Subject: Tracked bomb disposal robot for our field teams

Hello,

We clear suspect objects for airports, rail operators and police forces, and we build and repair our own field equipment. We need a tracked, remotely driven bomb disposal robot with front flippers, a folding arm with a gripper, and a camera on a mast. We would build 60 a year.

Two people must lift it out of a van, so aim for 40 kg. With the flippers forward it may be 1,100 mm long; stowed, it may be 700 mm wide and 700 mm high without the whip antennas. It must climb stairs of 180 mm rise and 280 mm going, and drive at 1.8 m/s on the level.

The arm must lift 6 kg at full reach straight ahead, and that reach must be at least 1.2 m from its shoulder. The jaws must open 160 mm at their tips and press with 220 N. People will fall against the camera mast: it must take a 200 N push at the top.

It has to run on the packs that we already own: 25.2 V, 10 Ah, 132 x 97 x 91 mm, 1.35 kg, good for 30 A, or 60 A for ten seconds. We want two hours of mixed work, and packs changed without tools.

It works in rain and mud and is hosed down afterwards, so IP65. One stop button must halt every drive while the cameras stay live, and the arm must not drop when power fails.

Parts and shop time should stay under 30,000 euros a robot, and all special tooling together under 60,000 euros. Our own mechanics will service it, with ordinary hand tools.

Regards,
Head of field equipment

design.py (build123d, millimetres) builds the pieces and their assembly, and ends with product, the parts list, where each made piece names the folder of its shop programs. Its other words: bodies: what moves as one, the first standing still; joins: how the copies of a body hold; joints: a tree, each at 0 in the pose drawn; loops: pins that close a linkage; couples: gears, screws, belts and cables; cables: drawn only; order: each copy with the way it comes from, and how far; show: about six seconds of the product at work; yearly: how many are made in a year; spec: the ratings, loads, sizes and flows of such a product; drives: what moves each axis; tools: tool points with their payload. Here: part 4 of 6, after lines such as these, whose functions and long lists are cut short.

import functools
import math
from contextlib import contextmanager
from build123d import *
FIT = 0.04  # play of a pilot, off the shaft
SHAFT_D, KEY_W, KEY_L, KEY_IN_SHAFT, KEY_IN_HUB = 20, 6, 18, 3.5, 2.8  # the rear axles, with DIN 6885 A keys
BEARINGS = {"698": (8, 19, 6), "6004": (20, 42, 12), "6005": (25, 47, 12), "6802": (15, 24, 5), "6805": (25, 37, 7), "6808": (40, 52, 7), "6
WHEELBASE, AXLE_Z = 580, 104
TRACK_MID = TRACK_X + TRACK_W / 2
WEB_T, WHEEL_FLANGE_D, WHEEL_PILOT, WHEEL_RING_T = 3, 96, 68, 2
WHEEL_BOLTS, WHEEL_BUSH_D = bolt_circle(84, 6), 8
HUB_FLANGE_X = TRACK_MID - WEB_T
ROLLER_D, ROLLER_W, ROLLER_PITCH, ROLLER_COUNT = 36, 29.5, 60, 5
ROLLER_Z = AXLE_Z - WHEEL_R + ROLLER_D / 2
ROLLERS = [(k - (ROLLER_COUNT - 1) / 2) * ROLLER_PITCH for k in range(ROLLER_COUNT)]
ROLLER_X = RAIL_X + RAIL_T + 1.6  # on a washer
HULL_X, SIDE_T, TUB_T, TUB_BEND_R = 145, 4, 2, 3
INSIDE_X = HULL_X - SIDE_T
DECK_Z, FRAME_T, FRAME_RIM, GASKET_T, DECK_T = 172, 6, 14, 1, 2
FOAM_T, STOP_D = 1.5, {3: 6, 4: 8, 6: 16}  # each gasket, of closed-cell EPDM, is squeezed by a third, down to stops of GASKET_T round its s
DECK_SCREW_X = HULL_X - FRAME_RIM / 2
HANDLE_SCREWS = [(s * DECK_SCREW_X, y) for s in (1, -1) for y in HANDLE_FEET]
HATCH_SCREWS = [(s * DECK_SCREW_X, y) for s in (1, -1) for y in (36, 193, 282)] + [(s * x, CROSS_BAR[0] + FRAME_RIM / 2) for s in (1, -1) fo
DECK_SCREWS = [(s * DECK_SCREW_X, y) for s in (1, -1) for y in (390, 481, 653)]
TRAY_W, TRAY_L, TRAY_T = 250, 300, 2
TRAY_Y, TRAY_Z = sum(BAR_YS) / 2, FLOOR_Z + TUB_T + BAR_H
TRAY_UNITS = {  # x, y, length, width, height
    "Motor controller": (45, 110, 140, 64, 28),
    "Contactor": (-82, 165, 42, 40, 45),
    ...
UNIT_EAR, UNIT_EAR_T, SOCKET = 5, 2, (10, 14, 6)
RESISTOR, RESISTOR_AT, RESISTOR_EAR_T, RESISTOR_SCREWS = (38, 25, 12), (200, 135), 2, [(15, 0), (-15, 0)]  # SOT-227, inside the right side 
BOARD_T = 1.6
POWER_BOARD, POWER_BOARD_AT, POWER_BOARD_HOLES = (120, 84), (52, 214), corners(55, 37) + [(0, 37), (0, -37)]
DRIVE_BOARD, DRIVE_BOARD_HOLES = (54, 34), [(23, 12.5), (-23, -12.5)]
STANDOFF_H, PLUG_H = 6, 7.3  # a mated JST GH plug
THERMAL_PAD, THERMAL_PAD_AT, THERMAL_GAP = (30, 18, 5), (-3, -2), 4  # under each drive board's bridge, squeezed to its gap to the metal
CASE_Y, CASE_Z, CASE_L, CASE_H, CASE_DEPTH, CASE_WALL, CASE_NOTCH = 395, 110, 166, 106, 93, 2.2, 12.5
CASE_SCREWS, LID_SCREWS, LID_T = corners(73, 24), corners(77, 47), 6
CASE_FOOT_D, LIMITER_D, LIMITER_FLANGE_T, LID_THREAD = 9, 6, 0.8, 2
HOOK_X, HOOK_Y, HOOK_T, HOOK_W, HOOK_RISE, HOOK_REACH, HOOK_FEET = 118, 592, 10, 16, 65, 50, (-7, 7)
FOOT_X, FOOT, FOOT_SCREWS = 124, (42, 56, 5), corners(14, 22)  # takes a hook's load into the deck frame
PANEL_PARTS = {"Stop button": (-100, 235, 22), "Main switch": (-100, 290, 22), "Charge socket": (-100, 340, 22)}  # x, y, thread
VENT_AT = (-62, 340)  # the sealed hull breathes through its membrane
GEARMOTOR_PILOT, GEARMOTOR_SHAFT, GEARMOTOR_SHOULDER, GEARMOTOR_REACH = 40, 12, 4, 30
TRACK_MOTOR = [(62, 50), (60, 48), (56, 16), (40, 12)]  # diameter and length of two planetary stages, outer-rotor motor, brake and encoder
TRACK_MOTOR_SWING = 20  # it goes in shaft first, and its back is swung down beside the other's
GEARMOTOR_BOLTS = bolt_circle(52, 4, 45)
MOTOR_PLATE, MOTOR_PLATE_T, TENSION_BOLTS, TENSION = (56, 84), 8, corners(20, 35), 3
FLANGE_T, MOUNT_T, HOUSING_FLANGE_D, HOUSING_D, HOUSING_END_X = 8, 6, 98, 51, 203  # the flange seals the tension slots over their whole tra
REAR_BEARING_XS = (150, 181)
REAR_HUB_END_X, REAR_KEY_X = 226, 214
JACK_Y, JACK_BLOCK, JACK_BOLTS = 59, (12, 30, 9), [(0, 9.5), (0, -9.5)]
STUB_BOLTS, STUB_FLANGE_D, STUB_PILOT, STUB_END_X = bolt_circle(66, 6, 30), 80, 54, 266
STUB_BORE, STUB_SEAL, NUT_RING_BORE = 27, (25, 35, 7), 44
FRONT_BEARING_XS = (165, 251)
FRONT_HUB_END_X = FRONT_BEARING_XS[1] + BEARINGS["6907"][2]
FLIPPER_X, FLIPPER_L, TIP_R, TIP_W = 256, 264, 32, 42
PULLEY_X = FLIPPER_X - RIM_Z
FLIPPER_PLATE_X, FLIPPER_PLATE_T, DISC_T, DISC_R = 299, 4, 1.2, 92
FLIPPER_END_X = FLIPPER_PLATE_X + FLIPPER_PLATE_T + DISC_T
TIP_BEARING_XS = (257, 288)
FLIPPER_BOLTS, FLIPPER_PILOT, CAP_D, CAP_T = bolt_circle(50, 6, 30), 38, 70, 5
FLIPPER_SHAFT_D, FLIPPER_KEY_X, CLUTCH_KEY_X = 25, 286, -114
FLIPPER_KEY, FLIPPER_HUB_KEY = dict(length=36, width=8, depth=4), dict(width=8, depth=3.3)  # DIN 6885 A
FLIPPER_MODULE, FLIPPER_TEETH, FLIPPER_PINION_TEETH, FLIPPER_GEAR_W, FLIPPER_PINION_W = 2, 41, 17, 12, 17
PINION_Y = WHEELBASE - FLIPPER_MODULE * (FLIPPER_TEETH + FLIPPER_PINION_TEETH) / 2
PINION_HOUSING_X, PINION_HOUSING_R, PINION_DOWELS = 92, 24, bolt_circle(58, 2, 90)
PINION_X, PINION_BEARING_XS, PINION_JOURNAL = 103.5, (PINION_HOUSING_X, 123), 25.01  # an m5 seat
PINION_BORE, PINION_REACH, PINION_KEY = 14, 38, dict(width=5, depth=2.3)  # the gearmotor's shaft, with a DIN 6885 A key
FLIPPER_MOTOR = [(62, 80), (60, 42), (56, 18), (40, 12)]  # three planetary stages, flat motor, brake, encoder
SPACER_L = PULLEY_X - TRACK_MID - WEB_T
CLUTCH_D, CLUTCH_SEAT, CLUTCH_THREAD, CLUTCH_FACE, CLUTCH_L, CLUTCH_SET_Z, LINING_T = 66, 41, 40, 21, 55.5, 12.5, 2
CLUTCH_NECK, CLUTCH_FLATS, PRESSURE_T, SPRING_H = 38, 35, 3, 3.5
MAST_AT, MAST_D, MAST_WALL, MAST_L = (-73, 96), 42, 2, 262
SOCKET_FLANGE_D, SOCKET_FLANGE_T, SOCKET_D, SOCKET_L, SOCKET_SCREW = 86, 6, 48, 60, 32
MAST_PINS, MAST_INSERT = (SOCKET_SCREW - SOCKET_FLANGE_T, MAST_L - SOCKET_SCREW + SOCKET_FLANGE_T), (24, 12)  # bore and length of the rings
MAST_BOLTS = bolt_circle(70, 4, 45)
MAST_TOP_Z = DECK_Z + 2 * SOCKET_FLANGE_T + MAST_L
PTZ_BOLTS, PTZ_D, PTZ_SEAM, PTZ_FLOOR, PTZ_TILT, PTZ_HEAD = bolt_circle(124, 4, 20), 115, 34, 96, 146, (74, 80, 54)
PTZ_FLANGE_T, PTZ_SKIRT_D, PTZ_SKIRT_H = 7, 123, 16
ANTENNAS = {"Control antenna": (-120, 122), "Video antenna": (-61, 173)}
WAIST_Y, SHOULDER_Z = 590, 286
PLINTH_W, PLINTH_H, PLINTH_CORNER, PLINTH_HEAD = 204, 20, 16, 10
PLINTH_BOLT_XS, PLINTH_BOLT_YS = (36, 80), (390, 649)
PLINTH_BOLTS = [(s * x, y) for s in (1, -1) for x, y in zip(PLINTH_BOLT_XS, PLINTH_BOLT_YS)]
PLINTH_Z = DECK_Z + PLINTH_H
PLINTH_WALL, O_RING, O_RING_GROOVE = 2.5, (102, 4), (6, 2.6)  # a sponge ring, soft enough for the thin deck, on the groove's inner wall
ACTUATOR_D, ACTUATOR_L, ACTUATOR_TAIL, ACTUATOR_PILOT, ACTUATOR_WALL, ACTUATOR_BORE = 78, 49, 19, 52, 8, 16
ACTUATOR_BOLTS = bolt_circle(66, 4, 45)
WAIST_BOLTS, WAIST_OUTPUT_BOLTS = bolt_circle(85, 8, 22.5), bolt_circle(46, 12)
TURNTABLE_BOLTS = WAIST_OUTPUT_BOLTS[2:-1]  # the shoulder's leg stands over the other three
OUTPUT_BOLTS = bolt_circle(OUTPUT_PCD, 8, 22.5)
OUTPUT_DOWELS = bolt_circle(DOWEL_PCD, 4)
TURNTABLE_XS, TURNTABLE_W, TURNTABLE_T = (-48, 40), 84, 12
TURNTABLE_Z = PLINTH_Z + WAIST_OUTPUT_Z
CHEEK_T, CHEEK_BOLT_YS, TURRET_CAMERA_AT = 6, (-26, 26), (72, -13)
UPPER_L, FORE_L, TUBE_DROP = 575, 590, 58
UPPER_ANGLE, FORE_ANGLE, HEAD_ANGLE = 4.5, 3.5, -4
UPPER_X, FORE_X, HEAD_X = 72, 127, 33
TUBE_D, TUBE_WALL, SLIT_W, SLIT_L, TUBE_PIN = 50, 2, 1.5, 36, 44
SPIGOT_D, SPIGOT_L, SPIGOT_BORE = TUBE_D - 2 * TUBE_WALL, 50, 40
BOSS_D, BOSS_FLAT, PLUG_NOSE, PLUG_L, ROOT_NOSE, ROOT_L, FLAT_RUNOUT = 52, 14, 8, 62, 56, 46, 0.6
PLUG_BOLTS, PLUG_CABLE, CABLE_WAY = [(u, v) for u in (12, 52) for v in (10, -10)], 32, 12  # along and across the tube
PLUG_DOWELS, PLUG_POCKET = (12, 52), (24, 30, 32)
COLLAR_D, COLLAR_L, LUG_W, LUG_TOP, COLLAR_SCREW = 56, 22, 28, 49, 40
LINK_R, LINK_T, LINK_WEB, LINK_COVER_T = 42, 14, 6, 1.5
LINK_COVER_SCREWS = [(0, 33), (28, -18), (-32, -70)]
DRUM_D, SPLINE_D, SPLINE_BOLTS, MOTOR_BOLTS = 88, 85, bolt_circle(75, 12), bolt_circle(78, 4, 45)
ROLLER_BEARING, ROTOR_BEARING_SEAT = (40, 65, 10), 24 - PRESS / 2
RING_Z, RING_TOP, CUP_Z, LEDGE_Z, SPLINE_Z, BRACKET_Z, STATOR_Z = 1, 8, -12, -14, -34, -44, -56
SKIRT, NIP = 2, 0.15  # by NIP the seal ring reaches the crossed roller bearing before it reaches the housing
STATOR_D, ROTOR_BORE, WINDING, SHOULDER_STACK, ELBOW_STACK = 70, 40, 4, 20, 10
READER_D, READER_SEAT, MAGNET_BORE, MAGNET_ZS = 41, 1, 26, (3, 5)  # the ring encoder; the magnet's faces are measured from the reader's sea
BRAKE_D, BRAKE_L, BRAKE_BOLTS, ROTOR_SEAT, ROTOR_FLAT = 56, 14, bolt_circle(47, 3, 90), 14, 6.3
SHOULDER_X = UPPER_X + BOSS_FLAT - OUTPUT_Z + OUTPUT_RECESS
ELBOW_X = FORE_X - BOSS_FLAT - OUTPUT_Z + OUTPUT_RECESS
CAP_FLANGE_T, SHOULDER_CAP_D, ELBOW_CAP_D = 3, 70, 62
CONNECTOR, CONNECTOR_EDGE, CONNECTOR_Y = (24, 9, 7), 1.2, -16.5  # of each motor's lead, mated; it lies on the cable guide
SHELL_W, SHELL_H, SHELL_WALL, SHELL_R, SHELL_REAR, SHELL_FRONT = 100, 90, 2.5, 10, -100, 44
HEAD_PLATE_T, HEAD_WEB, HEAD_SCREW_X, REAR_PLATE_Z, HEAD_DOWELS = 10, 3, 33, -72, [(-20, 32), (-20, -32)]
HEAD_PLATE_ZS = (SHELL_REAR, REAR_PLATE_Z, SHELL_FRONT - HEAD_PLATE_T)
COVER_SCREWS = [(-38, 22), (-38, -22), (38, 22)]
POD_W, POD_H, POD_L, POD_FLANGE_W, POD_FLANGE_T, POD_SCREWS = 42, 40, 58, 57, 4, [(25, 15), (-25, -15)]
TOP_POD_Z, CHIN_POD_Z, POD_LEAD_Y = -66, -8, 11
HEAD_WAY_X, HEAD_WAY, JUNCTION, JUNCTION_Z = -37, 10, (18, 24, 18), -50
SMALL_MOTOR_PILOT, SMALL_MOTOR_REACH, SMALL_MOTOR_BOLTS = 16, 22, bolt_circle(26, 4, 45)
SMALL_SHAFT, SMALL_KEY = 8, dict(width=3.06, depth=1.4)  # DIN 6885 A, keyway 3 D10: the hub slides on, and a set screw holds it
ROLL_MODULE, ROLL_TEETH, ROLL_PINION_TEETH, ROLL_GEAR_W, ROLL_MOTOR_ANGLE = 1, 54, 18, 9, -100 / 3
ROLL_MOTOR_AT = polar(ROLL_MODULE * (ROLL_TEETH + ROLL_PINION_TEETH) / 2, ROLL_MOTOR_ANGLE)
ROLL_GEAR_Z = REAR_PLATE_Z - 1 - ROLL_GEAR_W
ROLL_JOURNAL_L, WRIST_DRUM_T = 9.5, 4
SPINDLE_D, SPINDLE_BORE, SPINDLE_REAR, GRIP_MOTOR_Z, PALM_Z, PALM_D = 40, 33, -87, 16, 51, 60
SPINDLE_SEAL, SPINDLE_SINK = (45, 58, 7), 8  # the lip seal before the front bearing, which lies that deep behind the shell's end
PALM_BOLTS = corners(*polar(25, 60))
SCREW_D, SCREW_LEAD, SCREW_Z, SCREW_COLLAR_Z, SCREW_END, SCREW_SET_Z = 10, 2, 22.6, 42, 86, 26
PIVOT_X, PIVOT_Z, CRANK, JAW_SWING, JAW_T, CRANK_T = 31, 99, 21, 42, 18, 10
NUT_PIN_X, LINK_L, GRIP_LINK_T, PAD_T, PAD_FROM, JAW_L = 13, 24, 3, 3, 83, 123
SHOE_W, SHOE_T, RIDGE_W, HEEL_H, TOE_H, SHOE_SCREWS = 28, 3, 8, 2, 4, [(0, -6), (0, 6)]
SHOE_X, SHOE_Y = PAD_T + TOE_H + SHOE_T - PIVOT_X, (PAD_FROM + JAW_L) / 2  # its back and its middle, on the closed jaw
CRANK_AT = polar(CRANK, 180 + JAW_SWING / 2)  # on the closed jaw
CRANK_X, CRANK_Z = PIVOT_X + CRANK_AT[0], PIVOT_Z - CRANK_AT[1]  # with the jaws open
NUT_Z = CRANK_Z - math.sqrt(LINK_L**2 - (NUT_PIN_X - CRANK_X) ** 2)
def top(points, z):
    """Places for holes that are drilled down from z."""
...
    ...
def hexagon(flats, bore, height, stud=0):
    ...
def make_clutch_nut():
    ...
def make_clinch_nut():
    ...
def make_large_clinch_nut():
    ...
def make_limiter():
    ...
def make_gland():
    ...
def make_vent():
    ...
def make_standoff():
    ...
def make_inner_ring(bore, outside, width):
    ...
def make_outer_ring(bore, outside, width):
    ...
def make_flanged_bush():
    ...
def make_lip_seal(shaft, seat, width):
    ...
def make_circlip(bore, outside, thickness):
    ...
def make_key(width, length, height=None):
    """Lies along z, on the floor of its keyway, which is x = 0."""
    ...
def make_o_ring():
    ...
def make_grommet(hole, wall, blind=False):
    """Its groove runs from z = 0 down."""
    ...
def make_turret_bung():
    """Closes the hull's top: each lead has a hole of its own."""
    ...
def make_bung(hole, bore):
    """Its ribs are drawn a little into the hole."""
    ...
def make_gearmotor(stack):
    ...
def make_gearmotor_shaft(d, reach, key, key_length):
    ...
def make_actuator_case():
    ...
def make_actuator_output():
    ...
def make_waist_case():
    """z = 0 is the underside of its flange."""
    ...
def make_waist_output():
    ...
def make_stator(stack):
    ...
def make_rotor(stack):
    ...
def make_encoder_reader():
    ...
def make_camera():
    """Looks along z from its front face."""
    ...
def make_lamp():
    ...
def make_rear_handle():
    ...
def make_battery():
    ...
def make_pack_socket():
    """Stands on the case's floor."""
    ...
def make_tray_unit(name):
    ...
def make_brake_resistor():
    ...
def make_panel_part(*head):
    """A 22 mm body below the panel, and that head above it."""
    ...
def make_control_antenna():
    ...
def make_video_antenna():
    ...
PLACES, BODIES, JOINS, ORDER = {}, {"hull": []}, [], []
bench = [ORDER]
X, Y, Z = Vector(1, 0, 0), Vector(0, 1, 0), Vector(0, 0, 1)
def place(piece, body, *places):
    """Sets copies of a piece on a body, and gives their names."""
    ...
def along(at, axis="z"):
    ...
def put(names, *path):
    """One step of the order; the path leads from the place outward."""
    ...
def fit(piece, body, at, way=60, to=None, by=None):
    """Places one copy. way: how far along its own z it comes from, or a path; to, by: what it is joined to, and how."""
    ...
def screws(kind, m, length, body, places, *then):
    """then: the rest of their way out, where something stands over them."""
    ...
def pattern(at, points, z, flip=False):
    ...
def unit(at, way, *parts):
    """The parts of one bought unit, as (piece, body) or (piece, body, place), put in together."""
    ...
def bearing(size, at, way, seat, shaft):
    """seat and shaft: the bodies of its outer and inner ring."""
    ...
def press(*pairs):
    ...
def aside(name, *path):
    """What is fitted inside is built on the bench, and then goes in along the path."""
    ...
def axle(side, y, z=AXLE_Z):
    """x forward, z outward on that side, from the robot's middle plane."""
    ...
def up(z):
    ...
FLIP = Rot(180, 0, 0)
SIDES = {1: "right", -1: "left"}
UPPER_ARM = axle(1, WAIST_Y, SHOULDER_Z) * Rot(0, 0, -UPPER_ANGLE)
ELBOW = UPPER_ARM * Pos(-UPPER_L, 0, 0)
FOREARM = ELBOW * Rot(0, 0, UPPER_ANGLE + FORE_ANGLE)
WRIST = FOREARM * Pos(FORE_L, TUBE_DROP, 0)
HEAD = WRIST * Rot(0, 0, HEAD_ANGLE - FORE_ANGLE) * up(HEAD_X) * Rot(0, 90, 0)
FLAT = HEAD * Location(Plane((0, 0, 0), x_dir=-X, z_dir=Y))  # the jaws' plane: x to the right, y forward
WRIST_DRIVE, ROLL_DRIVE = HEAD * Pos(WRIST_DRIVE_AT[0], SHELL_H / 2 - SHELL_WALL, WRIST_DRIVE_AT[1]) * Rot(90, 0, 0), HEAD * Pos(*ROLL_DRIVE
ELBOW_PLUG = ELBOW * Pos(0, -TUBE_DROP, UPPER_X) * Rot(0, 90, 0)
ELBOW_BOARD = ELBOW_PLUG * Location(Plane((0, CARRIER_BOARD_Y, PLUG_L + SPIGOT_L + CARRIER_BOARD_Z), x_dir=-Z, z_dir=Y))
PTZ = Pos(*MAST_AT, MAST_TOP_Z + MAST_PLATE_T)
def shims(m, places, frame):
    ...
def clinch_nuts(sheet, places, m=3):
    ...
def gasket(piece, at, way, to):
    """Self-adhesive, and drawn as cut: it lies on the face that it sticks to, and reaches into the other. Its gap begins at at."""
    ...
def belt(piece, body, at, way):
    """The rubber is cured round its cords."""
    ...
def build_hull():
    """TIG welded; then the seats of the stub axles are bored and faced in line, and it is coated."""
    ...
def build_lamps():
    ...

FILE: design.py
def build_stub_axle(side, shaft):
    """The bearing goes onto the shaft first, through the wall's bore, while both its rings can be reached; the stub goes over it."""
    at = axle(side, WHEELBASE)
    outer, inner = bearing("6005", at * up(INSIDE_X), 180, "hull", "flippers")
    with aside(f"{SIDES[side]} stub axle", X * side * 180):
        stub = fit("Stub axle", "hull", at, None)
        fit("Lip seal 25x35", "hull", at * up(INSIDE_X + BEARINGS["6005"][2]), -30, stub, "press")
        fit("Flanged bush", "hull", at * up(STUB_END_X), 30, stub, "press")
    press((inner, shaft), (outer, stub))
    screws("cap", 5, 20, "hull", pattern(at, STUB_BOLTS, HULL_X + MOUNT_T))


def build_gearmotor(name, body, at):
    """On its motor plate; at is the gearbox's face."""
    plate = fit("Motor plate", "hull", at, None)
    unit(at, -50, (f"{name} gearmotor", "hull"), (f"{name} gearmotor shaft", body))
    screws("cap", 5, 10, "hull", pattern(at, GEARMOTOR_BOLTS, MOTOR_PLATE_T - 5.2))
    return plate


def build_flipper_drive():
    at, clutch = axle(1, WHEELBASE), axle(1, WHEELBASE) * up(-INSIDE_X)
    for side in SIDES:
        fit("Nut ring", "hull", axle(side, WHEELBASE) * up(INSIDE_X - FLANGE_T), [X * -side * 42, Z * 120])
    reader, ring = unit(at * up(INSIDE_X - FLANGE_T), [X * -34, Z * 120], ("Flipper encoder", "hull"), ("Flipper encoder ring", "flippers"))
    JOINS.append([reader, "Nut ring-1", "glue"])
    with aside("clutch", X * 40, Z * 120):
        fit("Clutch hub", "flippers", clutch, None)
        # The nut is set until a torque wrench reads a slip of 120 N m: 2 faces x 7.3 kN x 27.3 mm at a friction of 0.3.
        with aside("flipper gear", along(clutch) * 60):
            gear = fit("Flipper gear", "flippers", clutch * up(CLUTCH_FACE + LINING_T), None)
            fit("Clutch lining", "flippers", clutch * up(CLUTCH_FACE), -20, gear, "glue")
            fit("Clutch lining", "flippers", clutch * up(CLUTCH_FACE + LINING_T + FLIPPER_GEAR_W), 20, gear, "glue")
        fit("Pressure plate", "flippers", clutch * up(PRESSURE_Z))
        fit("Disc spring", "flippers", clutch * up(PRESSURE_Z + PRESSURE_T))
        fit("Clutch nut", "flippers", clutch * up(PRESSURE_Z + PRESSURE_T + SPRING_H))
    with aside("flipper shaft", X * -2 * FLIPPER_END_X):
        shaft = fit("Flipper shaft", "flippers", at, None)
        fit("Key 8x36", "flippers", at * Pos(FLIPPER_SHAFT_D / 2 - FLIPPER_KEY["depth"], 0, CLUTCH_KEY_X), [Y * 20])
    JOINS.append([ring, shaft, "glue"])
    screws("set", 5, 6, "flippers", [clutch * facing((0, FLIPPER_SHAFT_D / 2 + 6, CLUTCH_SET_Z), (0, 1, 0))], Z * 90)
    for side in SIDES:
        build_stub_axle(side, shaft)
    motor = axle(-1, PINION_Y)
    with aside("flipper motor", Y * -40, X * 14, Z * 120):
        housing = fit("Pinion housing", "hull", motor, None)
        with aside("flipper pinion", along(motor) * -60):
            pinion = fit("Flipper pinion", "flipper pinion", motor, None)
            rings = [bearing(size, motor * up(x), way, "hull", "flipper pinion") for size, x, way in zip(("6905", "6805"), PINION_BEARING_XS, (-20, 20))]
        press(*[(outer, housing) for outer, _ in rings], *[(inner, pinion) for _, inner in rings])
        with aside("flipper gearmotor", along(motor) * -50):
            plate = build_gearmotor("Flipper", "flipper pinion", motor * up(PINION_HOUSING_X - MOTOR_PLATE_T))
            for spot in pattern(motor, PINION_DOWELS, PINION_HOUSING_X - 7):
                fit("Dowel 5x14", "hull", spot, 20, plate, "glue")
    for spot in pattern(motor, PINION_DOWELS, HULL_X - 14):
        fit("Dowel 5x14", "hull", spot, 20, housing, "glue")
    screws("cap", 5, 60, "hull", pattern(motor, TENSION_BOLTS, HULL_X))


def build_side(side):
    name, out = SIDES[side], X * side
    rear, front = axle(side, 0), axle(side, WHEELBASE)
    wheel, idler, tip = f"{name} wheel", f"{name} idler", f"{name} tip wheel"
    with aside(f"{name} track motor", Y * 8, out * -22 + Z * 18, Z * 130):
        build_gearmotor("Track", wheel, rear * up(INSIDE_X - MOTOR_PLATE_T))
    bench[-1][-1]["turn"] = {"at": [side * INSIDE_X, 0, AXLE_Z + MOTOR_PLATE[1] / 2], "axis": [0, side, 0], "angle": TRACK_MOTOR_SWING}
    with aside(f"{name} axle housing", out * 40):
        housing = fit("Axle housing", "hull", rear, None)
        with aside(f"{name} rear axle", out * 80):
            shaft = fit("Rear axle", wheel, rear, None)
            rings = [bearing("6004", rear * up(x), way, "hull", wheel) for x, way in zip(REAR_BEARING_XS, (-40, 60))]
        press(*[(outer, housing) for outer, _ in rings], *[(inner, shaft) for _, inner in rings])
        fit("Bore circlip 42", "hull", rear * up(REAR_BEARING_XS[1] + 12))
        fit("Lip seal 25x42", "hull", rear * up(HOUSING_END_X - 7), 60, housing, "press")
        fit("Seal sleeve", wheel, rear)
        fit("Key 6x18", wheel, rear * Pos(SHAFT_D / 2 - KEY_IN_SHAFT, 0, REAR_KEY_X), [Y * 30])
    screws("cap", 5, 20, "hull", pattern(rear, TENSION_BOLTS, HULL_X + MOUNT_T))
    jack = rear * Pos(JACK_Y, 0, HULL_X)
    fit("Jack block", "hull", jack)
    screws("cap", 4, 10, "hull", pattern(jack, JACK_BOLTS, JACK_BLOCK[2] - 4.5))
    push = rear * up(HULL_X + JACK_BLOCK[2] / 2) * Rot(0, 90, 0)
    fit("Jack screw", "hull", push * up(HOUSING_FLANGE_D / 2 + 25), 30)
    fit("Rear hub", wheel, rear)
    fit("Washer 8x32", wheel, rear * up(REAR_HUB_END_X))
    screws("button", 8, 16, wheel, [rear * up(REAR_HUB_END_X + 3)])
    with aside(f"{name} front hub", out * 160):
        hub = fit("Front hub", idler, front, None)
        rings = [bearing("6907", front * up(x), way, idler, "hull") for x, way in zip(FRONT_BEARING_XS, (-40, 40))]
    press(*[(outer, hub) for outer, _ in rings], *[(inner, f"Stub axle-{1 if side > 0 else 2}") for _, inner in rings])
    fit("Shaft circlip 35", "hull", front * up(FRONT_HUB_END_X))
    for body, at in ((wheel, rear), (idler, front)):
        fit("Wheel half", body, at * up(TRACK_MID) * FLIP, -170)
    belt("Main track", "hull", rear * up(TRACK_MID), 170)
    for body, at in ((wheel, rear), (idler, front)):
        fit("Wheel half", body, at * up(TRACK_MID), 120)
        put(place("Long wheel bush", body, *pattern(at, WHEEL_BOLTS, HUB_FLANGE_X)), out * 20)
    fit("Wheel ring", wheel, rear * up(TRACK_MID + WEB_T))
    screws("cap", 5, 16, wheel, pattern(rear, WHEEL_BOLTS, TRACK_MID + WEB_T + WHEEL_RING_T))
    for k, y in enumerate(ROLLERS):
        at = axle(side, WHEELBASE / 2 + y, ROLLER_Z) * up(ROLLER_X)
        fit("Washer M6", "hull", at * up(-1.6))
        with aside(f"{name} roller {k + 1}", Z * 6, out * 60):
            roller = fit("Roller", f"{name} roller {k + 1}", at * up(0.25), None)
            rings = [bearing("698", at * up(0.25 + z), way, f"{name} roller {k + 1}", "hull") for z, way in ((0, -20), (ROLLER_W - BEARINGS["698"][2], 20))]
        screw = fit("Roller screw", "hull", at)
        press(*[(outer, roller) for outer, _ in rings], *[(inner, screw) for _, inner in rings])
    case = axle(side, CASE_Y, CASE_Z) * up(HULL_X + GASKET_T)
    fit("Grommet 14x4", "hull", case * up(-GASKET_T), 20)
    with aside(f"{name} battery case", out * 120):
        shell = fit("Battery case", "hull", case, None)
        for spot in pattern(case, LID_SCREWS, CASE_DEPTH):
            fit("Insert M4", "hull", spot, 20, shell, "press")
        for spot in pattern(case, CASE_SCREWS, 0):
            fit("Limiter bush", "hull", spot, 120)
        fit("Pack socket", "hull", case * up(CASE_WALL), 120, shell, "glue")
        gasket("Case gasket", case * up(-GASKET_T), -20, shell)
    screws("cap", 4, 8, "hull", pattern(case, CASE_SCREWS, CASE_WALL + LIMITER_FLANGE_T))
    fit("Battery", "hull", case * up(CASE_WALL), 120)
    with aside(f"{name} battery lid", out * 60):
        lid = fit("Battery lid", "hull", case * up(CASE_DEPTH + GASKET_T), None)
        gasket("Lid gasket", case * up(CASE_DEPTH), -20, lid)
    put(place("Captive screw", "hull", *pattern(case, LID_SCREWS, CASE_DEPTH + GASKET_T + LID_T)), out * 20)
    put(place("Spacer", idler, *pattern(front, WHEEL_BOLTS, TRACK_MID + WEB_T)), out * 80)
    fit("Wheel half", idler, front * up(PULLEY_X), 80)
    put(place("Short wheel bush", idler, *pattern(front, WHEEL_BOLTS, PULLEY_X)), out * 20)
    fit("Wheel ring", idler, front * up(PULLEY_X + WEB_T))
    screws("cap", 5, 65, idler, pattern(front, WHEEL_BOLTS, PULLEY_X + WEB_T + WHEEL_RING_T))
    fit("Key 8x36", "flippers", front * Pos(FLIPPER_SHAFT_D / 2 - FLIPPER_KEY["depth"], 0, FLIPPER_KEY_X), [Y * 10, out * 60])
    fit("Flipper hub", "flippers", front)
    with aside(f"{name} flipper", out * 80):
        fit("Flipper slide", "flippers", front, None)
        belt("Flipper track", "flippers", front * up(FLIPPER_X + FLIPPER_BELT_W / 2), 80)
        fit("Flipper plate", "flippers", front * up(FLIPPER_PLATE_X))
        screws("countersunk", 4, 16, "flippers", pattern(front, SLIDE_SCREWS, FLIPPER_PLATE_X + FLIPPER_PLATE_T))
    fit("Hub disc", "flippers", front * up(FLIPPER_END_X - DISC_T))
    fit("Hub cap", "flippers", front * up(FLIPPER_END_X))
    screws("countersunk", 5, 20, "flippers", pattern(front, FLIPPER_BOLTS, FLIPPER_END_X + CAP_T))
    screws("button", 8, 16, "flippers", [front * up(FLIPPER_END_X + CAP_T)])
    end = front * Pos(FLIPPER_L, 0, 0)
    with aside(f"{name} tip wheel", out * -60):
        pulley = fit("Tip wheel", tip, end, None)
        rings = [bearing("6802", end * up(x), way, tip, "flippers") for x, way in zip(TIP_BEARING_XS, (-20, 20))]
        pin = fit("Tip axle", "flippers", end)
        fit("Shaft circlip 15", "flippers", end * up(TIP_BEARING_XS[0] - 1), -20)
    press(*[(outer, pulley) for outer, _ in rings], *[(inner, pin) for _, inner in rings])
    fit("Washer M6", "flippers", end * up(FLIPPER_PLATE_X + FLIPPER_PLATE_T))
    screws("button", 6, 16, "flippers", [end * up(FLIPPER_PLATE_X + FLIPPER_PLATE_T + 1.6)])


def mount_board(piece, body, at, holes):
    """at: the face that the standoffs stand on."""
    for spot in pattern(at, holes, 0):
        fit("Standoff", body, spot, 20)
    fit(piece, body, at * up(STANDOFF_H), 30)
    screws("button", 3, 5, body, pattern(at, holes, STANDOFF_H + BOARD_T))


def build_tray():
    face, wall = TRAY_Z + TRAY_T, axle(-1, *RESISTOR_AT) * up(-INSIDE_X)
    fit("Brake resistor", "hull", wall, [X * -30, Z * 80])  # on heat sink paste
    screws("button", 4, 6, "hull", pattern(wall, RESISTOR_SCREWS, RESISTOR_EAR_T), X * -20, Z * 80)
    with aside("tray", Z * 150):
        tray = fit("Tray", "hull", up(TRAY_Z), None)
        clinch_nuts(tray, under(TRAY_NUTS, TRAY_Z))
        for name, (x, y, *_) in TRAY_UNITS.items():
            fit(name, "hull", Pos(x, y, face))
        screws("button", 3, 6, "hull", top(UNIT_SCREWS, face + UNIT_EAR_T))
        mount_board("Power board", "hull", Pos(*POWER_BOARD_AT, face), POWER_BOARD_HOLES)
    screws("cap", 4, 8, "hull", top(TRAY_SCREWS, face))


def build_deck():
    below = DECK_Z - DECK_T
    gasket("Deck gasket", up(below - GASKET_T), 60, "Deck frame-1")
    shims(4, top(RIM_SCREWS, below - GASKET_T), "Deck frame-1")
    shims(6, top(FRAME_BOLTS, below - GASKET_T), "Deck frame-1")
    fit("Deck", "hull", up(below))
    screws("button", 4, 10, "hull", top(DECK_SCREWS, DECK_Z))
    for side, name in SIDES.items():
        with aside(f"{name} hook", Z * 40):
            fit("Hook foot", "hull", Pos(side * FOOT_X, HOOK_Y, DECK_Z) * Rot(0, 0, 90 - 90 * side), None)
            fit("Hook", "hull", Location(Plane((side * HOOK_X, HOOK_Y, DECK_Z + FOOT[2]), x_dir=X * side, z_dir=Y * -side)), [Z * 40])
            screws("countersunk", 5, 12, "hull", under([(side * (HOOK_X + x), HOOK_Y) for x in HOOK_FEET], DECK_Z))
            end = Location(Plane((side * (HOOK_X + HOOK_REACH), HOOK_Y - HOOK_T / 2, DECK_Z + FOOT[2] + HOOK_RISE), z_dir=-Y))
            fit("Grip", "hull", end)
            screws("button", 6, 25, "hull", [end * up(-HOOK_T) * FLIP])
    screws("button", 4, 14, "hull", top(HOOK_SCREWS, DECK_Z + FOOT[2]))
    with aside("hatch", Z * 100):
        fit("Hatch", "hull", up(below), None)
        for name, (x, y, *_) in (PANEL_PARTS | ANTENNAS | {"Cable gland": MAST_AT, "Vent": VENT_AT}).items():
            fit(name, "hull", Pos(x, y, DECK_Z))
            fit("Panel nut M22" if name in PANEL_PARTS else "Panel nut M12" if name in ANTENNAS else "Gland nut", "hull", Pos(x, y, below) * FLIP)
    screws("button", 4, 10, "hull", top(HATCH_SCREWS, DECK_Z))
    for side in SIDES:
        fit("Rear handle", "hull", Pos(side * DECK_SCREW_X, 0, DECK_Z))
    screws("button", 4, 12, "hull", top(HANDLE_SCREWS, DECK_Z + 3))


def build_mast():
    head = Pos(*MAST_AT, MAST_TOP_Z) * FLIP
    cross = lambda at: at * Pos(-SOCKET_D / 2, 0, SOCKET_SCREW) * Rot(0, -90, 0)
    fit("Mast socket", "hull", Pos(*MAST_AT, DECK_Z))
    screws("cap", 6, 20, "hull", top(MAST_FOOT_BOLTS, DECK_Z + SOCKET_FLANGE_T))
    with aside("mast", Z * 80):
        foot = Pos(*MAST_AT, DECK_Z + SOCKET_FLANGE_T)
        pipe = fit("Mast tube", "hull", foot, None)
        for z, way in zip(MAST_PINS, (-50, 50)):
            fit("Mast insert", "hull", foot * up(z), way, pipe, "glue")
    screws("button", 5, 12, "hull", [cross(Pos(*MAST_AT, DECK_Z))])
    with aside("mast head", Z * 80):
        fit("Mast plate", "hull", Pos(*MAST_AT, MAST_TOP_Z), None)
        fit("Mast socket", "hull", head)
        screws("cap", 6, 12, "hull", pattern(head, MAST_BOLTS, SOCKET_FLANGE_T))
        unit(PTZ, 30, ("Mast camera base", "hull"), ("Mast camera yoke", "camera yoke"), ("Mast camera head", "camera head", PTZ * up(PTZ_TILT)))
        screws("button", 4, 12, "hull", pattern(PTZ, PTZ_BOLTS, PTZ_FLANGE_T))
    fit("Thumb screw", "hull", cross(head), 20)


def build_drum(name, at, turned_by, fixed, moving, stack, cap_d, cap_hole, grommet, sleeve):
    """A joint drive on both faces of its bracket. at: the fixed frame; turned_by: the output's angle in it."""
    rotor, title, out, back = f"{name} rotor", name.title(), at * Rot(0, 0, turned_by), motor_back(stack)
    outer, front = bearing("6802", at * up(BRACKET_Z - SKIRT - 5), -30, fixed, rotor)
    press((outer, f"{title} bracket-1"))
    with aside(f"{name} motor", along(at) * -60):
        housing = fit(f"{title} motor housing", fixed, at, None)
        outer, rear = bearing("6802", at * up(reader_seat(stack) - 5), 60, fixed, rotor)
        fit("Ring encoder reader", fixed, at * up(reader_seat(stack)), 60, housing, "glue")
        stator, magnets = unit(at * up(STATOR_Z), 60, (f"{title} stator", fixed), (f"{title} rotor", rotor))
        with aside(f"{name} rotor shaft", along(at) * 90):
            shaft = fit(f"{title} rotor shaft", rotor, at, None)
            fit("Ring encoder magnet", rotor, at * up(reader_seat(stack)), -40, shaft, "glue")
        press((outer, housing), (rear, shaft), (front, shaft))
        JOINS.extend([[stator, housing, "glue"], [magnets, shaft, "glue"]])
        brake, hub = unit(at * up(back) * FLIP, 30, ("Brake", fixed), ("Brake hub", rotor))
        JOINS.append([hub, shaft, "glue"])
        screws("cap", 3, 12, fixed, pattern(at, BRAKE_BOLTS, back - 7.5, flip=True))
        guide = fit("Cable guide", fixed, at * up(back) * FLIP, 30, brake, "glue")
    with aside(f"{name} cap", along(at) * -60):
        fit(f"{title} cap", fixed, at * up(back) * FLIP, None)
        fit(grommet, fixed, at * Location(Plane((0, -cap_d / 2, back - cap_hole), x_dir=Z, z_dir=-Y)), 20)
    screws("cap", 3, stack + 20, fixed, pattern(at, MOTOR_BOLTS, back - CAP_FLANGE_T, flip=True))
    halves = unit(at * up(back) * FLIP * Pos(0, CONNECTOR_Y, GUIDE_FACE), 40, ("Motor socket", fixed), ("Motor plug", fixed))  # mated outside the cap, on the slack of both leads
    JOINS.extend([half, guide, "snap"] for half in halves)
    fit("Wave generator", rotor, at, 40)
    fit("Shaft circlip 14", rotor, at * up(SPLINE_Z), 30)
    with aside(f"{name} gear", along(at) * 110):
        housing = fit("Gear housing", fixed, at, None)
        with aside(f"{name} output", along(at) * 40):
            hub = fit("Output hub", moving, out, None)
            outer, inner = unit(at * up(-ROLLER_BEARING[2]), 30, ("Crossed roller outer ring", fixed), ("Crossed roller inner ring", moving))
            fit("Bearing nut", moving, out, 20)
        press((outer, housing), (inner, hub))
        fit("Flexspline", moving, out, -50)
        screws("cap", 5, 16, moving, pattern(out, OUTPUT_BOLTS, CUP_Z - 5, flip=True))
        for spot in pattern(out, OUTPUT_DOWELS, CUP_Z - 5):
            fit("Dowel 4x32", moving, spot, 40, hub, "glue")
        fit("Cable bung 16", moving, out * up(3), 20, hub, "press")
        fit("Circular spline", fixed, at, -30)
        fit(sleeve, moving, out, -60, hub, "glue")
    ring = fit("Seal ring", fixed, at, 30)
    fit("Lip seal 45x58", fixed, at * up(RING_Z), 30, ring, "press")
    screws("cap", 4, 55, fixed, pattern(at, SPLINE_BOLTS, RING_TOP - 4.2))


def build_pod(body, at):
    with aside(f"camera pod {len(PLACES.get('Camera pod', [])) + 1}", along(at) * 30):
        pod = fit("Camera pod", body, at, None)
        fit("Camera", body, at * Pos(0, POD_L / 2, POD_AXIS) * Rot(-90, 0, 0), 40, pod, "glue")
    screws("cap", 3, 8, body, pattern(at, POD_SCREWS, POD_FLANGE_T))


def build_tube(piece, body, root, length, lugs):
    """root: where the tube begins, with z along it; lugs: the turn of each collar."""
    with aside(piece.lower(), along(root) * (SPIGOT_L + 40)):
        pipe = fit(piece, body, root, None)
        for z, turn, way in zip((0.5, length - COLLAR_L - 0.5), lugs, (-30, 30)):
            at = root * up(z) * Rot(0, 0, turn)
            fit("Collar", body, at, way, pipe, "clamp")  # it also closes the slit tube on its spigot; drawn with the play of assembly
            screws("cap", 6, 20, body, [at * Pos(COLLAR_SEAT - LUG_W / 2, COLLAR_SCREW, COLLAR_L / 2) * Rot(0, -90, 0)])

def pin_tube(body, root, length):
    screws("button", 3, 5, body, [root * Pos(0, -TUBE_D / 2, z) * Rot(90, 0, 0) for z in (TUBE_PIN, length - TUBE_PIN)])


def build_plug(body, at):
    plug = fit("Tube plug", body, at, None)
    fit("Tube plug cap", body, at * up(-PLUG_NOSE) * FLIP, 20, plug, "press")
    for u in PLUG_DOWELS:
        fit("Dowel 5x14", body, at * facing((BOSS_FLAT - 6, 0, u), (1, 0, 0)), 20, plug, "glue")
    return plug


def build_link_end(body, at):
    """Link plate and tube plug; at lies on the joint's axis, in the tube's plane."""
    build_plug(body, at * Pos(0, -TUBE_DROP, 0) * Rot(0, -90, 0))
    fit("Link plate", body, at * up(BOSS_FLAT), 30)
    screws("cap", 6, 20, body, pattern(at, LINK_PLUG_BOLTS, BOSS_FLAT + LINK_T - 7))


def close_link_end(body, at):
    screws("button", 5, 12, body, pattern(at, OUTPUT_BOLTS, BOSS_FLAT + LINK_WEB))
    fit("Link cover", body, at * up(BOSS_FLAT + LINK_T), 30)
    screws("button", 3, 6, body, pattern(at, LINK_COVER_SCREWS, BOSS_FLAT + LINK_T + LINK_COVER_T))


def build_gripper():
    spindle = fit("Spindle", "hand", HEAD, None)
    unit(HEAD * up(GRIP_MOTOR_Z), -120, ("Grip gearmotor", "hand"), ("Grip gearmotor shaft", "lead screw", HEAD * up(GRIP_MOTOR_Z) * Rot(0, 0, -90)))
    screws("cap", 3, 10, "hand", pattern(HEAD, SMALL_MOTOR_BOLTS, GRIP_MOTOR_Z + 5))
    fit("Thrust washer", "hand", HEAD * up(GRIP_MOTOR_Z + 5), 50)
    fit("Lead screw", "lead screw", HEAD * Rot(0, 0, -90), 50)
    screws("set", 4, 4, "lead screw", [HEAD * Pos(SMALL_SHAFT / 2 + 4, 0, SCREW_SET_Z) * Rot(0, 90, 0)])
    unit(HEAD * up(SCREW_COLLAR_Z), 60, ("Thrust bearing shaft washer", "lead screw"), ("Thrust bearing housing washer", "hand"))
    with aside("palm", along(HEAD) * 60):
        palm = fit("Palm", "hand", HEAD, None)
        fit("Lip seal 10x16", "hand", HEAD * up(PALM_Z), -20, palm, "press")
    screws("cap", 4, 12, "hand", pattern(HEAD, PALM_BOLTS, PALM_Z + PALM_FLANGE_T))
    with aside("jaws", along(HEAD) * 60):
        nut = fit("Grip nut", "nut", FLAT * Pos(0, NUT_Z, 0), None)
        pins = {side: fit("Pin 5x16", "nut", FLAT * Pos(side * NUT_PIN_X, NUT_Z, -8), 30, nut, "press") for side in SIDES}
        for side, name in SIDES.items():
            half = FLAT * Rot(0, 90 - 90 * side, 0)
            at = half * Pos(PIVOT_X, PIVOT_Z, 0) * Rot(0, 0, -JAW_SWING)
            link = half * Pos(NUT_PIN_X, NUT_Z, 0) * Rot(0, 0, math.degrees(math.asin((NUT_PIN_X - CRANK_X) / LINK_L)))
            fit("Grip link", f"{name} link", link * up(-CRANK_T / 2 - 0.1 - GRIP_LINK_T), -20)
            with aside(f"{name} jaw", along(half) * 40):
                jaw = fit("Jaw", f"{name} jaw", at, None)
                fit("Pin 5x16", f"{name} jaw", at * Pos(*CRANK_AT, -8), 30, jaw, "press")
                back = at * Location(Plane((SHOE_X, SHOE_Y, 0), x_dir=Z, z_dir=-X))
                shoe = fit("Jaw shoe", f"{name} jaw", back, 20)
                screws("countersunk", 4, 10, f"{name} jaw", pattern(back, SHOE_SCREWS, SHOE_T))
                for y, height in RIDGES:
                    fit("Jaw pad", f"{name} jaw", back * Pos(0, y, SHOE_T + height), 20, shoe, "glue")
            fit("Grip link", f"{name} link", link * up(CRANK_T / 2 + 0.1), 20)
    for side in SIDES:
        fit("Pin 6x30", "hand", FLAT * Pos(side * PIVOT_X, PIVOT_Z, -15), 40, palm, "press")
    return spindle


def build_head():
    shell = fit("Head shell", "head", HEAD, None)
    actuator = HEAD * WRIST_SIDE * up(ACTUATOR_L)
    unit(actuator, 30, ("Joint actuator", "head"), ("Joint actuator output", "forearm", WRIST * up(HEAD_X + SHELL_W / 2 + ACTUATOR_L)))
    screws("cap", 5, 12, "head", pattern(HEAD * WRIST_SIDE, ACTUATOR_BOLTS, -SHELL_WALL, flip=True))
    for spot in pattern(HEAD * WRIST_SIDE, ACTUATOR_BOLTS, -SHELL_W, flip=True):
        fit("Blanking plug", "head", spot, 20, shell, "press")
    for at in POD_PLACES:
        fit("Grommet 10x3", "head", HEAD * at * Pos(0, POD_LEAD_Y), 20)
    fit("Head junction", "head", HEAD * Pos(SHELL_WALL + (JUNCTION[0] - SHELL_W) / 2, 0, JUNCTION_Z), [along(HEAD, "x") * 20, along(HEAD) * -90], shell, "glue")
    fit("Head drive", "head", WRIST_DRIVE, [along(WRIST_DRIVE) * 10, along(HEAD) * 70], shell, "glue")
    fit("Wrist drum", "head", actuator, 70)
    screws("button", 5, 12, "head", pattern(actuator, ACTUATOR_BOLTS, WRIST_DRUM_T))
    rim = lambda k: [HEAD * facing(*screw) for screw in HEAD_SCREWS[4 * k : 4 * k + 4]]
    rings = []
    for k, piece, at, way in ((1, "Rear bearing plate", HEAD * up(REAR_PLATE_Z + HEAD_PLATE_T) * FLIP, -1), (2, "Bearing plate", HEAD * up(HEAD_PLATE_ZS[2]), 1)):
        with aside(f"bearing plate {k}", along(HEAD) * way * 60):
            plate = fit(piece, "head", at, None)
            outer, inner = bearing("6808", at * up(HEAD_PLATE_T - 7 - SPINDLE_SINK * (way > 0)), 20, "head", "hand")
            press((outer, plate))
            if way < 0:
                fit("Grommet 10x3", "head", at * Pos(HEAD_WAY_X, 0, HEAD_WEB), 20)
                cup, _ = unit(HEAD * Pos(*ROLL_MOTOR_AT, REAR_PLATE_Z + 0.3), -20, ("Needle bearing cup", "head"), ("Needle bearing needles", "head"))
                press((cup, plate))
            else:
                fit("Lip seal 45x58", "head", HEAD * up(SHELL_FRONT - SPINDLE_SEAL[2]), 20, plate, "press")
        screws("button", 4, 10, "head", rim(k))
        rings.append(inner)
    with aside("gripper", along(HEAD) * 150):
        spindle = build_gripper()
    press(*[(inner, spindle) for inner in rings])
    fit("Key 3x8", "hand", HEAD * Pos(SPINDLE_D / 2 - SPINDLE_KEY["depth"], 0, ROLL_GEAR_Z + ROLL_GEAR_W / 2 + 0.5), [along(HEAD, "x") * 5, along(HEAD) * -50])
    fit("Roll gear", "hand", HEAD * up(ROLL_GEAR_Z), -50)
    fit("Shaft circlip 40", "hand", HEAD * up(ROLL_GEAR_Z - 1.75), -40)
    rear, motor = HEAD * up(SHELL_REAR), HEAD * Pos(*ROLL_MOTOR_AT, SHELL_REAR)
    with aside("roll motor", along(HEAD) * -50):
        plate = fit("Roll motor plate", "head", rear, None)
        fit("Grommet 14x3", "head", rear * Pos(HEAD_WAY_X + 2, 0, HEAD_WEB), 20)
        for spot in pattern(rear, HEAD_DOWELS, 3):
            fit("Dowel 4x32", "head", spot, 40, plate, "glue")
        stator, rotor = unit(rear, 50, ("Slip ring", "head"), ("Slip ring rotor", "hand"))
        JOINS.extend([[stator, plate, "glue"], [rotor, spindle, "glue"]])  # the rotor with a bead of silicone, which lets go for service
        fit("Head drive", "head", ROLL_DRIVE, 30, plate, "glue")
        pinion = motor * Rot(0, 0, ROLL_MOTOR_ANGLE + 180 / ROLL_PINION_TEETH)
        unit(motor, -40, ("Roll gearmotor", "head"), ("Roll gearmotor shaft", "roll pinion", pinion))
        screws("cap", 3, 12, "head", pattern(rear, ROLL_MOTOR_SCREWS, HEAD_PLATE_T - 3.2))
        fit("Roll pinion", "roll pinion", pinion * up(ROLL_GEAR_Z - SHELL_REAR), 30)
        screws("set", 3, 3, "roll pinion", [pinion * Pos(0, SMALL_SHAFT / 2 + 3, ROLL_GEAR_Z - SHELL_REAR - PINION_HUB_L / 2) * Rot(-90, 0, 0)])
        with aside("head cover", along(HEAD) * -100):
            cover = fit("Head cover", "head", rear, None)
            for spot in pattern(rear, COVER_SCREWS, 0):
                fit("Insert M4", "head", spot, 20, cover, "press")  # melted in
        screws("cap", 4, 12, "head", pattern(rear, COVER_SCREWS, HEAD_PLATE_T - 4.5))
    screws("button", 4, 10, "head", rim(0))
    for at in POD_PLACES:
        build_pod("head", HEAD * at)


def build_arm():
    base, waist = Pos(0, WAIST_Y, DECK_Z), Pos(0, WAIST_Y, PLINTH_Z)
    fit("Plinth", "hull", base, None)
    fit("O-ring", "hull", base * up(O_RING_GROOVE[1] / 2), -20)
    unit(waist, 80, ("Waist actuator", "hull"), ("Waist actuator output", "turret"))
    screws("cap", 5, 16, "hull", pattern(waist, WAIST_BOLTS, -ACTUATOR_WALL, flip=True))
    table, shoulder = Pos(0, WAIST_Y, TURNTABLE_Z), axle(1, WAIST_Y, SHOULDER_Z)
    with aside("turret", Z * 30):
        plate = fit("Turntable", "turret", table, None)
        fit("Turret bung", "turret", table * up(3), 20, plate, "press")
        fit("Shoulder bracket", "turret", shoulder * up(SHOULDER_X), [Z * 30])
        screws("cap", 6, 16, "turret", pattern(table, LEG_BOLTS, 6.5, flip=True))
    screws("cap", 5, 16, "turret", pattern(table, TURNTABLE_BOLTS, TURNTABLE_T - 5.5))
    build_drum("shoulder", shoulder * up(SHOULDER_X), -UPPER_ANGLE, "turret", "upper arm", SHOULDER_STACK, SHOULDER_CAP_D, SHOULDER_CAP_HOLE, "Grommet 14x3", "Cable sleeve")
    cheek = shoulder * up(TURNTABLE_XS[0] - CHEEK_T)
    with aside("cheek", X * -40):
        sink = fit("Cheek", "turret", cheek, None)
        fit("Grommet 8x6", "turret", cheek * Pos(*CHEEK_LEAD_AT, CHEEK_T), 20)
        fit("Thermal pad", "turret", cheek * Pos(*THERMAL_PAD_AT, CHEEK_T - CHEEK_RECESS + STANDOFF_H - THERMAL_GAP), 20, sink, "glue")
        mount_board("Drive board", "turret", cheek * up(CHEEK_T - CHEEK_RECESS), DRIVE_BOARD_HOLES)
        build_pod("turret", cheek * Pos(*TURRET_CAMERA_AT, 0) * Location(Plane((0, 0, 0), x_dir=Y, z_dir=-Z)))
    screws("cap", 5, 14, "turret", pattern(cheek, CHEEK_BOLTS, 0, flip=True))

    near, far = UPPER_ARM * up(UPPER_X), ELBOW_PLUG
    root = near * Pos(-PLUG_L, -TUBE_DROP, 0) * Rot(0, -90, 0)
    with aside("upper arm", X * 70):
        build_link_end("upper arm", near)
        build_tube("Upper arm tube", "upper arm", root, UPPER_TUBE_L, (0, 180))
        with aside("elbow plug", along(far) * -150):
            plug = build_plug("upper arm", far)
            sink = fit("Board carrier", "upper arm", far * up(PLUG_L + SPIGOT_L), 30, plug, "glue")
            fit("Thermal pad", "upper arm", ELBOW_BOARD * Pos(*THERMAL_PAD_AT, -THERMAL_GAP), 20, sink, "glue")
            fit("Drive board", "upper arm", ELBOW_BOARD, 30)
            screws("button", 3, 6, "upper arm", pattern(ELBOW_BOARD, DRIVE_BOARD_HOLES, BOARD_T))
        pin_tube("upper arm", root, UPPER_TUBE_L)
        bracket = fit("Elbow bracket", "upper arm", ELBOW * up(ELBOW_X), -30)
        fit("Cable bung 14", "upper arm", ELBOW * Pos(PLUG_CABLE, -TUBE_DROP, ELBOW_X + STATOR_Z + SKIRT), -20, bracket, "press")
        screws("cap", 6, 20, "upper arm", pattern(ELBOW * up(ELBOW_X), ELBOW_PLUG_BOLTS, STATOR_Z + SKIRT, flip=True))
        build_drum("elbow", ELBOW * up(ELBOW_X), UPPER_ANGLE + FORE_ANGLE + 22.5, "upper arm", "forearm", ELBOW_STACK, ELBOW_CAP_D, ELBOW_CAP_HOLE, "Grommet 14x2", "Elbow cable sleeve")
        fit("Blind grommet 50x2", "upper arm", ELBOW * up(ELBOW_X + motor_back(ELBOW_STACK) - ELBOW_CAP_L) * FLIP, 20)
    close_link_end("upper arm", near)

    near, far = FOREARM * up(FORE_X) * Rot(0, 90, 0), WRIST * up(FORE_X)
    root = near * up(ROOT_L)
    with aside("forearm", X * 40):
        fit("Forearm root", "forearm", near, None)
        build_tube("Forearm tube", "forearm", root, FORE_TUBE_L, (0, 180))
        with aside("wrist end", along(near) * 70):
            build_link_end("forearm", far)
        pin_tube("forearm", root, FORE_TUBE_L)
    screws("cap", 5, 20, "forearm", pattern(FOREARM, ROOT_BOLTS, FORE_X - BOSS_FLAT + ROOT_SEAT))
    with aside("head", X * -80):
        build_head()
    close_link_end("forearm", far)


build_hull()
build_flipper_drive()
for side in SIDES:
    build_side(side)
build_lamps()
build_tray()
build_deck()
with aside("arm", Z * 80):
    build_arm()
for y, way in zip(PLINTH_BOLT_YS, (-250, 200)):
    screws("cap", 6, 25, "hull", top([bolt for bolt in PLINTH_BOLTS if bolt[1] == y], PLINTH_Z - PLINTH_HEAD), Z * 8, Y * way)
build_mast()


def copies(piece, shape):
    return [at * shape for at in PLACES[piece]]


if __name__ == "__main__":
    assembly = Compound(children=[
        *copies("Tub", make_tub()),  # Tub
        *copies("Clinch nut M3", make_clinch_nut()),  # Clinch nut M3
        *copies("Floor bar", make_floor_bar()),  # Floor bar
        *copies("Right side plate", make_right_side_plate()),  # Right side plate
        *copies("Left side plate", make_left_side_plate()),  # Left side plate
        *copies("Deck frame", make_deck_frame()),  # Deck frame
        *copies("Clinch nut M6", make_large_clinch_nut()),  # Clinch nut M6
        *copies("Cross rib", make_cross_rib()),  # Cross rib
        *copies("Mast knee", make_mast_knee()),  # Mast knee
        *copies("Roller shelf", make_roller_shelf()),  # Roller shelf
        *copies("Roller rail", make_roller_rail()),  # Roller rail
        *copies("Nut ring", make_nut_ring()),  # Nut ring
        *copies("Stub axle", make_stub_axle()),  # Stub axle
        *copies("Lip seal 25x35", make_lip_seal(*STUB_SEAL)),  # Lip seal 25x35
        *copies("Bearing 6005 outer ring", make_outer_ring(*BEARINGS["6005"])),  # Bearing 6005 outer ring
        *copies("Bearing 6005 inner ring", make_inner_ring(*BEARINGS["6005"])),  # Bearing 6005 inner ring
        *copies("Flanged bush", make_flanged_bush()),  # Flanged bush
        *copies("Cap screw M5x20", make_cap_screw(5, 20)),  # Cap screw M5x20
        *copies("Flipper encoder", tube(36.2, 56, -8, 0, 0.5)),  # Flipper encoder
        *copies("Flipper encoder ring", tube(FLIPPER_SHAFT_D + FIT, 36, -12, -0.5, 0.5)),  # Flipper encoder ring
        *copies("Clutch hub", make_clutch_hub()),  # Clutch hub
        *copies("Clutch lining", tube(CLUTCH_SEAT + 0.2, CLUTCH_D, 0, LINING_T)),  # Clutch lining
        *copies("Flipper gear", make_flipper_gear()),  # Flipper gear
        *copies("Pressure plate", make_pressure_plate()),  # Pressure plate
        *copies("Disc spring", turned((CLUTCH_THREAD + 0.5, 0.7), (CLUTCH_D - 4, 0), (CLUTCH_D, 0), (CLUTCH_D, 2.8), (CLUTCH_THREAD + 5, SPRING_H), (CLUTCH_THREAD + 0.5, SPRING_H))),  # Disc spring
        *copies("Clutch nut", make_clutch_nut()),  # Clutch nut
        *copies("Flipper shaft", make_flipper_shaft()),  # Flipper shaft
        *copies("Key 8x36", make_key(8, 36, 7)),  # Key 8x36
        *copies("Set screw M5x6", make_set_screw(5, 6)),  # Set screw M5x6
        *copies("Motor plate", make_motor_plate()),  # Motor plate
        *copies("Flipper gearmotor", make_gearmotor(FLIPPER_MOTOR)),  # Flipper gearmotor
        *copies("Flipper gearmotor shaft", make_gearmotor_shaft(PINION_BORE, PINION_REACH, 5, 25)),  # Flipper gearmotor shaft
        *copies("Cap screw M5x10", make_cap_screw(5, 10)),  # Cap screw M5x10
        *copies("Flipper pinion", make_flipper_pinion()),  # Flipper pinion
        *copies("Pinion housing", make_pinion_housing()),  # Pinion housing
        *copies("Bearing 6905 outer ring", make_outer_ring(*BEARINGS["6905"])),  # Bearing 6905 outer ring
        *copies("Bearing 6905 inner ring", make_inner_ring(*BEARINGS["6905"])),  # Bearing 6905 inner ring
        *copies("Bearing 6805 outer ring", make_outer_ring(*BEARINGS["6805"])),  # Bearing 6805 outer ring
        *copies("Bearing 6805 inner ring", make_inner_ring(*BEARINGS["6805"])),  # Bearing 6805 inner ring
        *copies("Cap screw M4x10", make_cap_screw(4, 10)),  # Cap screw M4x10
        *copies("Spacer", tube(5.3, 10, 0, SPACER_L)),  # Spacer
        *copies("Cap screw M5x60", make_cap_screw(5, 60)),  # Cap screw M5x60
        *copies("Track gearmotor", make_gearmotor(TRACK_MOTOR)),  # Track gearmotor
        *copies("Track gearmotor shaft", make_gearmotor_shaft(GEARMOTOR_SHAFT, GEARMOTOR_REACH, 4, 16)),  # Track gearmotor shaft
        *copies("Axle housing", make_axle_housing()),  # Axle housing
        *copies("Rear axle", make_rear_axle()),  # Rear axle
        *copies("Bearing 6004 outer ring", make_outer_ring(*BEARINGS["6004"])),  # Bearing 6004 outer ring
        *copies("Bearing 6004 inner ring", make_inner_ring(*BEARINGS["6004"])),  # Bearing 6004 inner ring
        *copies("Bore circlip 42", make_circlip(37, 44.5, 1.75)),  # Bore circlip 42
        *copies("Lip seal 25x42", make_lip_seal(25, 42, 7)),  # Lip seal 25x42
        *copies("Seal sleeve", make_seal_sleeve()),  # Seal sleeve
        *copies("Key 6x18", make_key(6, 18)),  # Key 6x18
        *copies("Jack block", make_jack_block()),  # Jack block
        *copies("Jack screw", make_cap_screw(5, 25)),  # Jack screw
        *copies("Rear hub", make_rear_hub()),  # Rear hub
        *copies("Washer 8x32", tube(8.4, 32, 0, 3, 0.5)),  # Washer 8x32
        *copies("Button screw M8x16", make_button_screw(8, 16)),  # Button screw M8x16
        *copies("Front hub", make_front_hub()),  # Front hub
        *copies("Bearing 6907 outer ring", make_outer_ring(*BEARINGS["6907"])),  # Bearing 6907 outer ring
        *copies("Bearing 6907 inner ring", make_inner_ring(*BEARINGS["6907"])),  # Bearing 6907 inner ring
        *copies("Shaft circlip 35", make_circlip(33, 41, 1.5)),  # Shaft circlip 35
        *copies("Wheel half", make_wheel_half()),  # Wheel half
        *copies("Main track", make_main_track()),  # Main track
        *copies("Main track cord", cord_ply(*MAIN_BELT)),  # Main track cord
        *copies("Long wheel bush", tube(5.3, WHEEL_BUSH_D, 0, 2 * WEB_T)),  # Long wheel bush
        *copies("Wheel ring", make_wheel_ring()),  # Wheel ring
        *copies("Cap screw M5x16", make_cap_screw(5, 16)),  # Cap screw M5x16
        *copies("Washer M6", tube(6.4, 12, 0, 1.6)),  # Washer M6
        *copies("Roller", make_roller()),  # Roller
        *copies("Bearing 698 outer ring", make_outer_ring(*BEARINGS["698"])),  # Bearing 698 outer ring
        *copies("Bearing 698 inner ring", make_inner_ring(*BEARINGS["698"])),  # Bearing 698 inner ring
        *copies("Roller screw", make_shoulder_screw()),  # Roller screw
        *copies("Grommet 14x4", make_grommet(14, 4)),  # Grommet 14x4
        *copies("Shim 4x8", tube(4.1, STOP_D[4], 0, GASKET_T)),  # Shim 4x8
        *copies("Case gasket", make_case_gasket()),  # Case gasket
        *copies("Battery case", make_battery_case()),  # Battery case
        *copies("Insert M4", tube(4, 5, -8, 0)),  # Insert M4
        *copies("Limiter bush", make_limiter()),  # Limiter bush
        *copies("Pack socket", make_pack_socket()),  # Pack socket
        *copies("Cap screw M4x8", make_cap_screw(4, 8)),  # Cap screw M4x8
        *copies("Battery", make_battery()),  # Battery
        *copies("Lid gasket", make_lid_gasket()),  # Lid gasket
        *copies("Battery lid", make_battery_lid()),  # Battery lid
        *copies("Captive screw", make_captive_screw()),  # Captive screw
        *copies("Button screw M4x14", make_button_screw(4, 14)),  # Button screw M4x14
        *copies("Short wheel bush", tube(5.3, WHEEL_BUSH_D, 0, WEB_T)),  # Short wheel bush
        *copies("Cap screw M5x65", make_cap_screw(5, 65)),  # Cap screw M5x65
        *copies("Flipper track", make_flipper_track()),  # Flipper track
        *copies("Flipper track cord", cord_ply(*FLIPPER_BELT)),  # Flipper track cord
        *copies("Flipper slide", make_flipper_slide()),  # Flipper slide
        *copies("Countersunk screw M4x16", make_countersunk_screw(4, 16)),  # Countersunk screw M4x16
        *copies("Flipper hub", make_flipper_hub()),  # Flipper hub
        *copies("Flipper plate", make_flipper_plate()),  # Flipper plate
        *copies("Hub disc", make_hub_disc()),  # Hub disc
        *copies("Hub cap", make_hub_cap()),  # Hub cap
        *copies("Countersunk screw M5x20", make_countersunk_screw(5, 20)),  # Countersunk screw M5x20
        *copies("Tip wheel", make_tip_wheel()),  # Tip wheel
        *copies("Tip axle", make_tip_axle()),  # Tip axle
        *copies("Shaft circlip 15", make_circlip(14.3, 18, 1)),  # Shaft circlip 15
        *copies("Button screw M6x16", make_button_screw(6, 16)),  # Button screw M6x16
        *copies("Grommet 8x2", make_grommet(8, 2)),  # Grommet 8x2
        *copies("Lamp gasket", make_lamp_gasket()),  # Lamp gasket
        *copies("Lamp bar", make_lamp_bar()),  # Lamp bar
        *copies("Cap screw M3x12", make_cap_screw(3, 12)),  # Cap screw M3x12
        *copies("Camera", make_camera()),  # Camera
        *copies("Window", make_window()),  # Window
        *copies("Lamp", make_lamp()),  # Lamp
        *copies("Tray", make_tray()),  # Tray
        *copies("Motor controller", make_tray_unit("Motor controller")),  # Motor controller
        *copies("Contactor", make_tray_unit("Contactor")),  # Contactor
        *copies("Fuse holder", make_tray_unit("Fuse holder")),  # Fuse holder
        *copies("Pack diodes", make_tray_unit("Pack diodes")),  # Pack diodes
        *copies("Brake chopper", make_tray_unit("Brake chopper")),  # Brake chopper
        *copies("Brake resistor", make_brake_resistor()),  # Brake resistor
        *copies("Button screw M4x6", make_button_screw(4, 6)),  # Button screw M4x6
        *copies("Arm fuse", make_tray_unit("Arm fuse")),  # Arm fuse
        *copies("Computer", make_tray_unit("Computer")),  # Computer
        *copies("Control radio", make_tray_unit("Control radio")),  # Control radio
        *copies("Video radio", make_tray_unit("Video radio")),  # Video radio
        *copies("Button screw M3x6", make_button_screw(3, 6)),  # Button screw M3x6
        *copies("Standoff", make_standoff()),  # Standoff
        *copies("Power board", make_power_board()),  # Power board
        *copies("Button screw M3x5", make_button_screw(3, 5)),  # Button screw M3x5
        *copies("Shim 6x16", tube(6.4, STOP_D[6], 0, GASKET_T)),  # Shim 6x16
        *copies("Deck gasket", make_deck_gasket()),  # Deck gasket
        *copies("Deck", make_deck()),  # Deck
        *copies("Button screw M4x10", make_button_screw(4, 10)),  # Button screw M4x10
        *copies("Hook foot", make_hook_foot()),  # Hook foot
        *copies("Hook", make_hook()),  # Hook
        *copies("Countersunk screw M5x12", make_countersunk_screw(5, 12)),  # Countersunk screw M5x12
        *copies("Grip", make_grip()),  # Grip
        *copies("Button screw M6x25", make_button_screw(6, 25)),  # Button screw M6x25
        *copies("Hatch", make_hatch()),  # Hatch
        *copies("Stop button", make_panel_part((28, 0), (28, 6), (18, 6), (18, 12), (32, 12), (32, 17), (22, 22))),  # Stop button
        *copies("Panel nut M22", hexagon(26, 22, 2.5)),  # Panel nut M22
        *copies("Main switch", make_panel_part((28, 0), (28, 4), (18, 4), (18, 9))),  # Main switch
        *copies("Charge socket", make_panel_part((28, 0), (28, 3), (24, 3), (24, 12))),  # Charge socket
        *copies("Control antenna", make_control_antenna()),  # Control antenna
        *copies("Panel nut M12", hexagon(15, 12, 2.5)),  # Panel nut M12
        *copies("Video antenna", make_video_antenna()),  # Video antenna
        *copies("Cable gland", make_gland()),  # Cable gland
        *copies("Vent", make_vent()),  # Vent
        *copies("Gland nut", hexagon(15, 12, 2.8)),  # Gland nut
        *copies("Mast socket", make_mast_socket()),  # Mast socket
        *copies("Cap screw M6x16", make_cap_screw(6, 16)),  # Cap screw M6x16
        *copies("Rear handle", make_rear_handle()),  # Rear handle
        *copies("Button screw M4x12", make_button_screw(4, 12)),  # Button screw M4x12
        *copies("Plinth", make_plinth()),  # Plinth
        *copies("O-ring", make_o_ring()),  # O-ring

        *copies("Waist actuator", make_waist_case()),  # Waist actuator
        *copies("Waist actuator output", make_waist_output()),  # Waist actuator output
        *copies("Joint actuator", make_actuator_case()),  # Joint actuator
        *copies("Joint actuator output", make_actuator_output()),  # Joint actuator output
        *copies("Cap screw M5x12", make_cap_screw(5, 12)),  # Cap screw M5x12
        *copies("Turntable", make_turntable()),  # Turntable
        *copies("Turret bung", make_turret_bung()),  # Turret bung
        *copies("Cable bung 16", make_bung(16, 6.5)),  # Cable bung 16
        *copies("Shoulder bracket", make_shoulder_bracket()),  # Shoulder bracket
        *copies("Cap screw M6x20", make_cap_screw(6, 20)),  # Cap screw M6x20
        *copies("Cap screw M6x25", make_cap_screw(6, 25)),  # Cap screw M6x25
        *copies("Bearing 6802 outer ring", make_outer_ring(*BEARINGS["6802"])),  # Bearing 6802 outer ring
        *copies("Bearing 6802 inner ring", make_inner_ring(*BEARINGS["6802"])),  # Bearing 6802 inner ring
        *copies("Shoulder motor housing", make_shoulder_motor_housing()),  # Shoulder motor housing
        *copies("Ring encoder reader", make_encoder_reader()),  # Ring encoder reader
        *copies("Ring encoder magnet", tube(MAGNET_BORE, 39, *MAGNET_ZS)),  # Ring encoder magnet
        *copies("Shoulder stator", make_stator(SHOULDER_STACK)),  # Shoulder stator
        *copies("Shoulder rotor", make_rotor(SHOULDER_STACK)),  # Shoulder rotor
        *copies("Shoulder rotor shaft", make_shoulder_rotor_shaft()),  # Shoulder rotor shaft
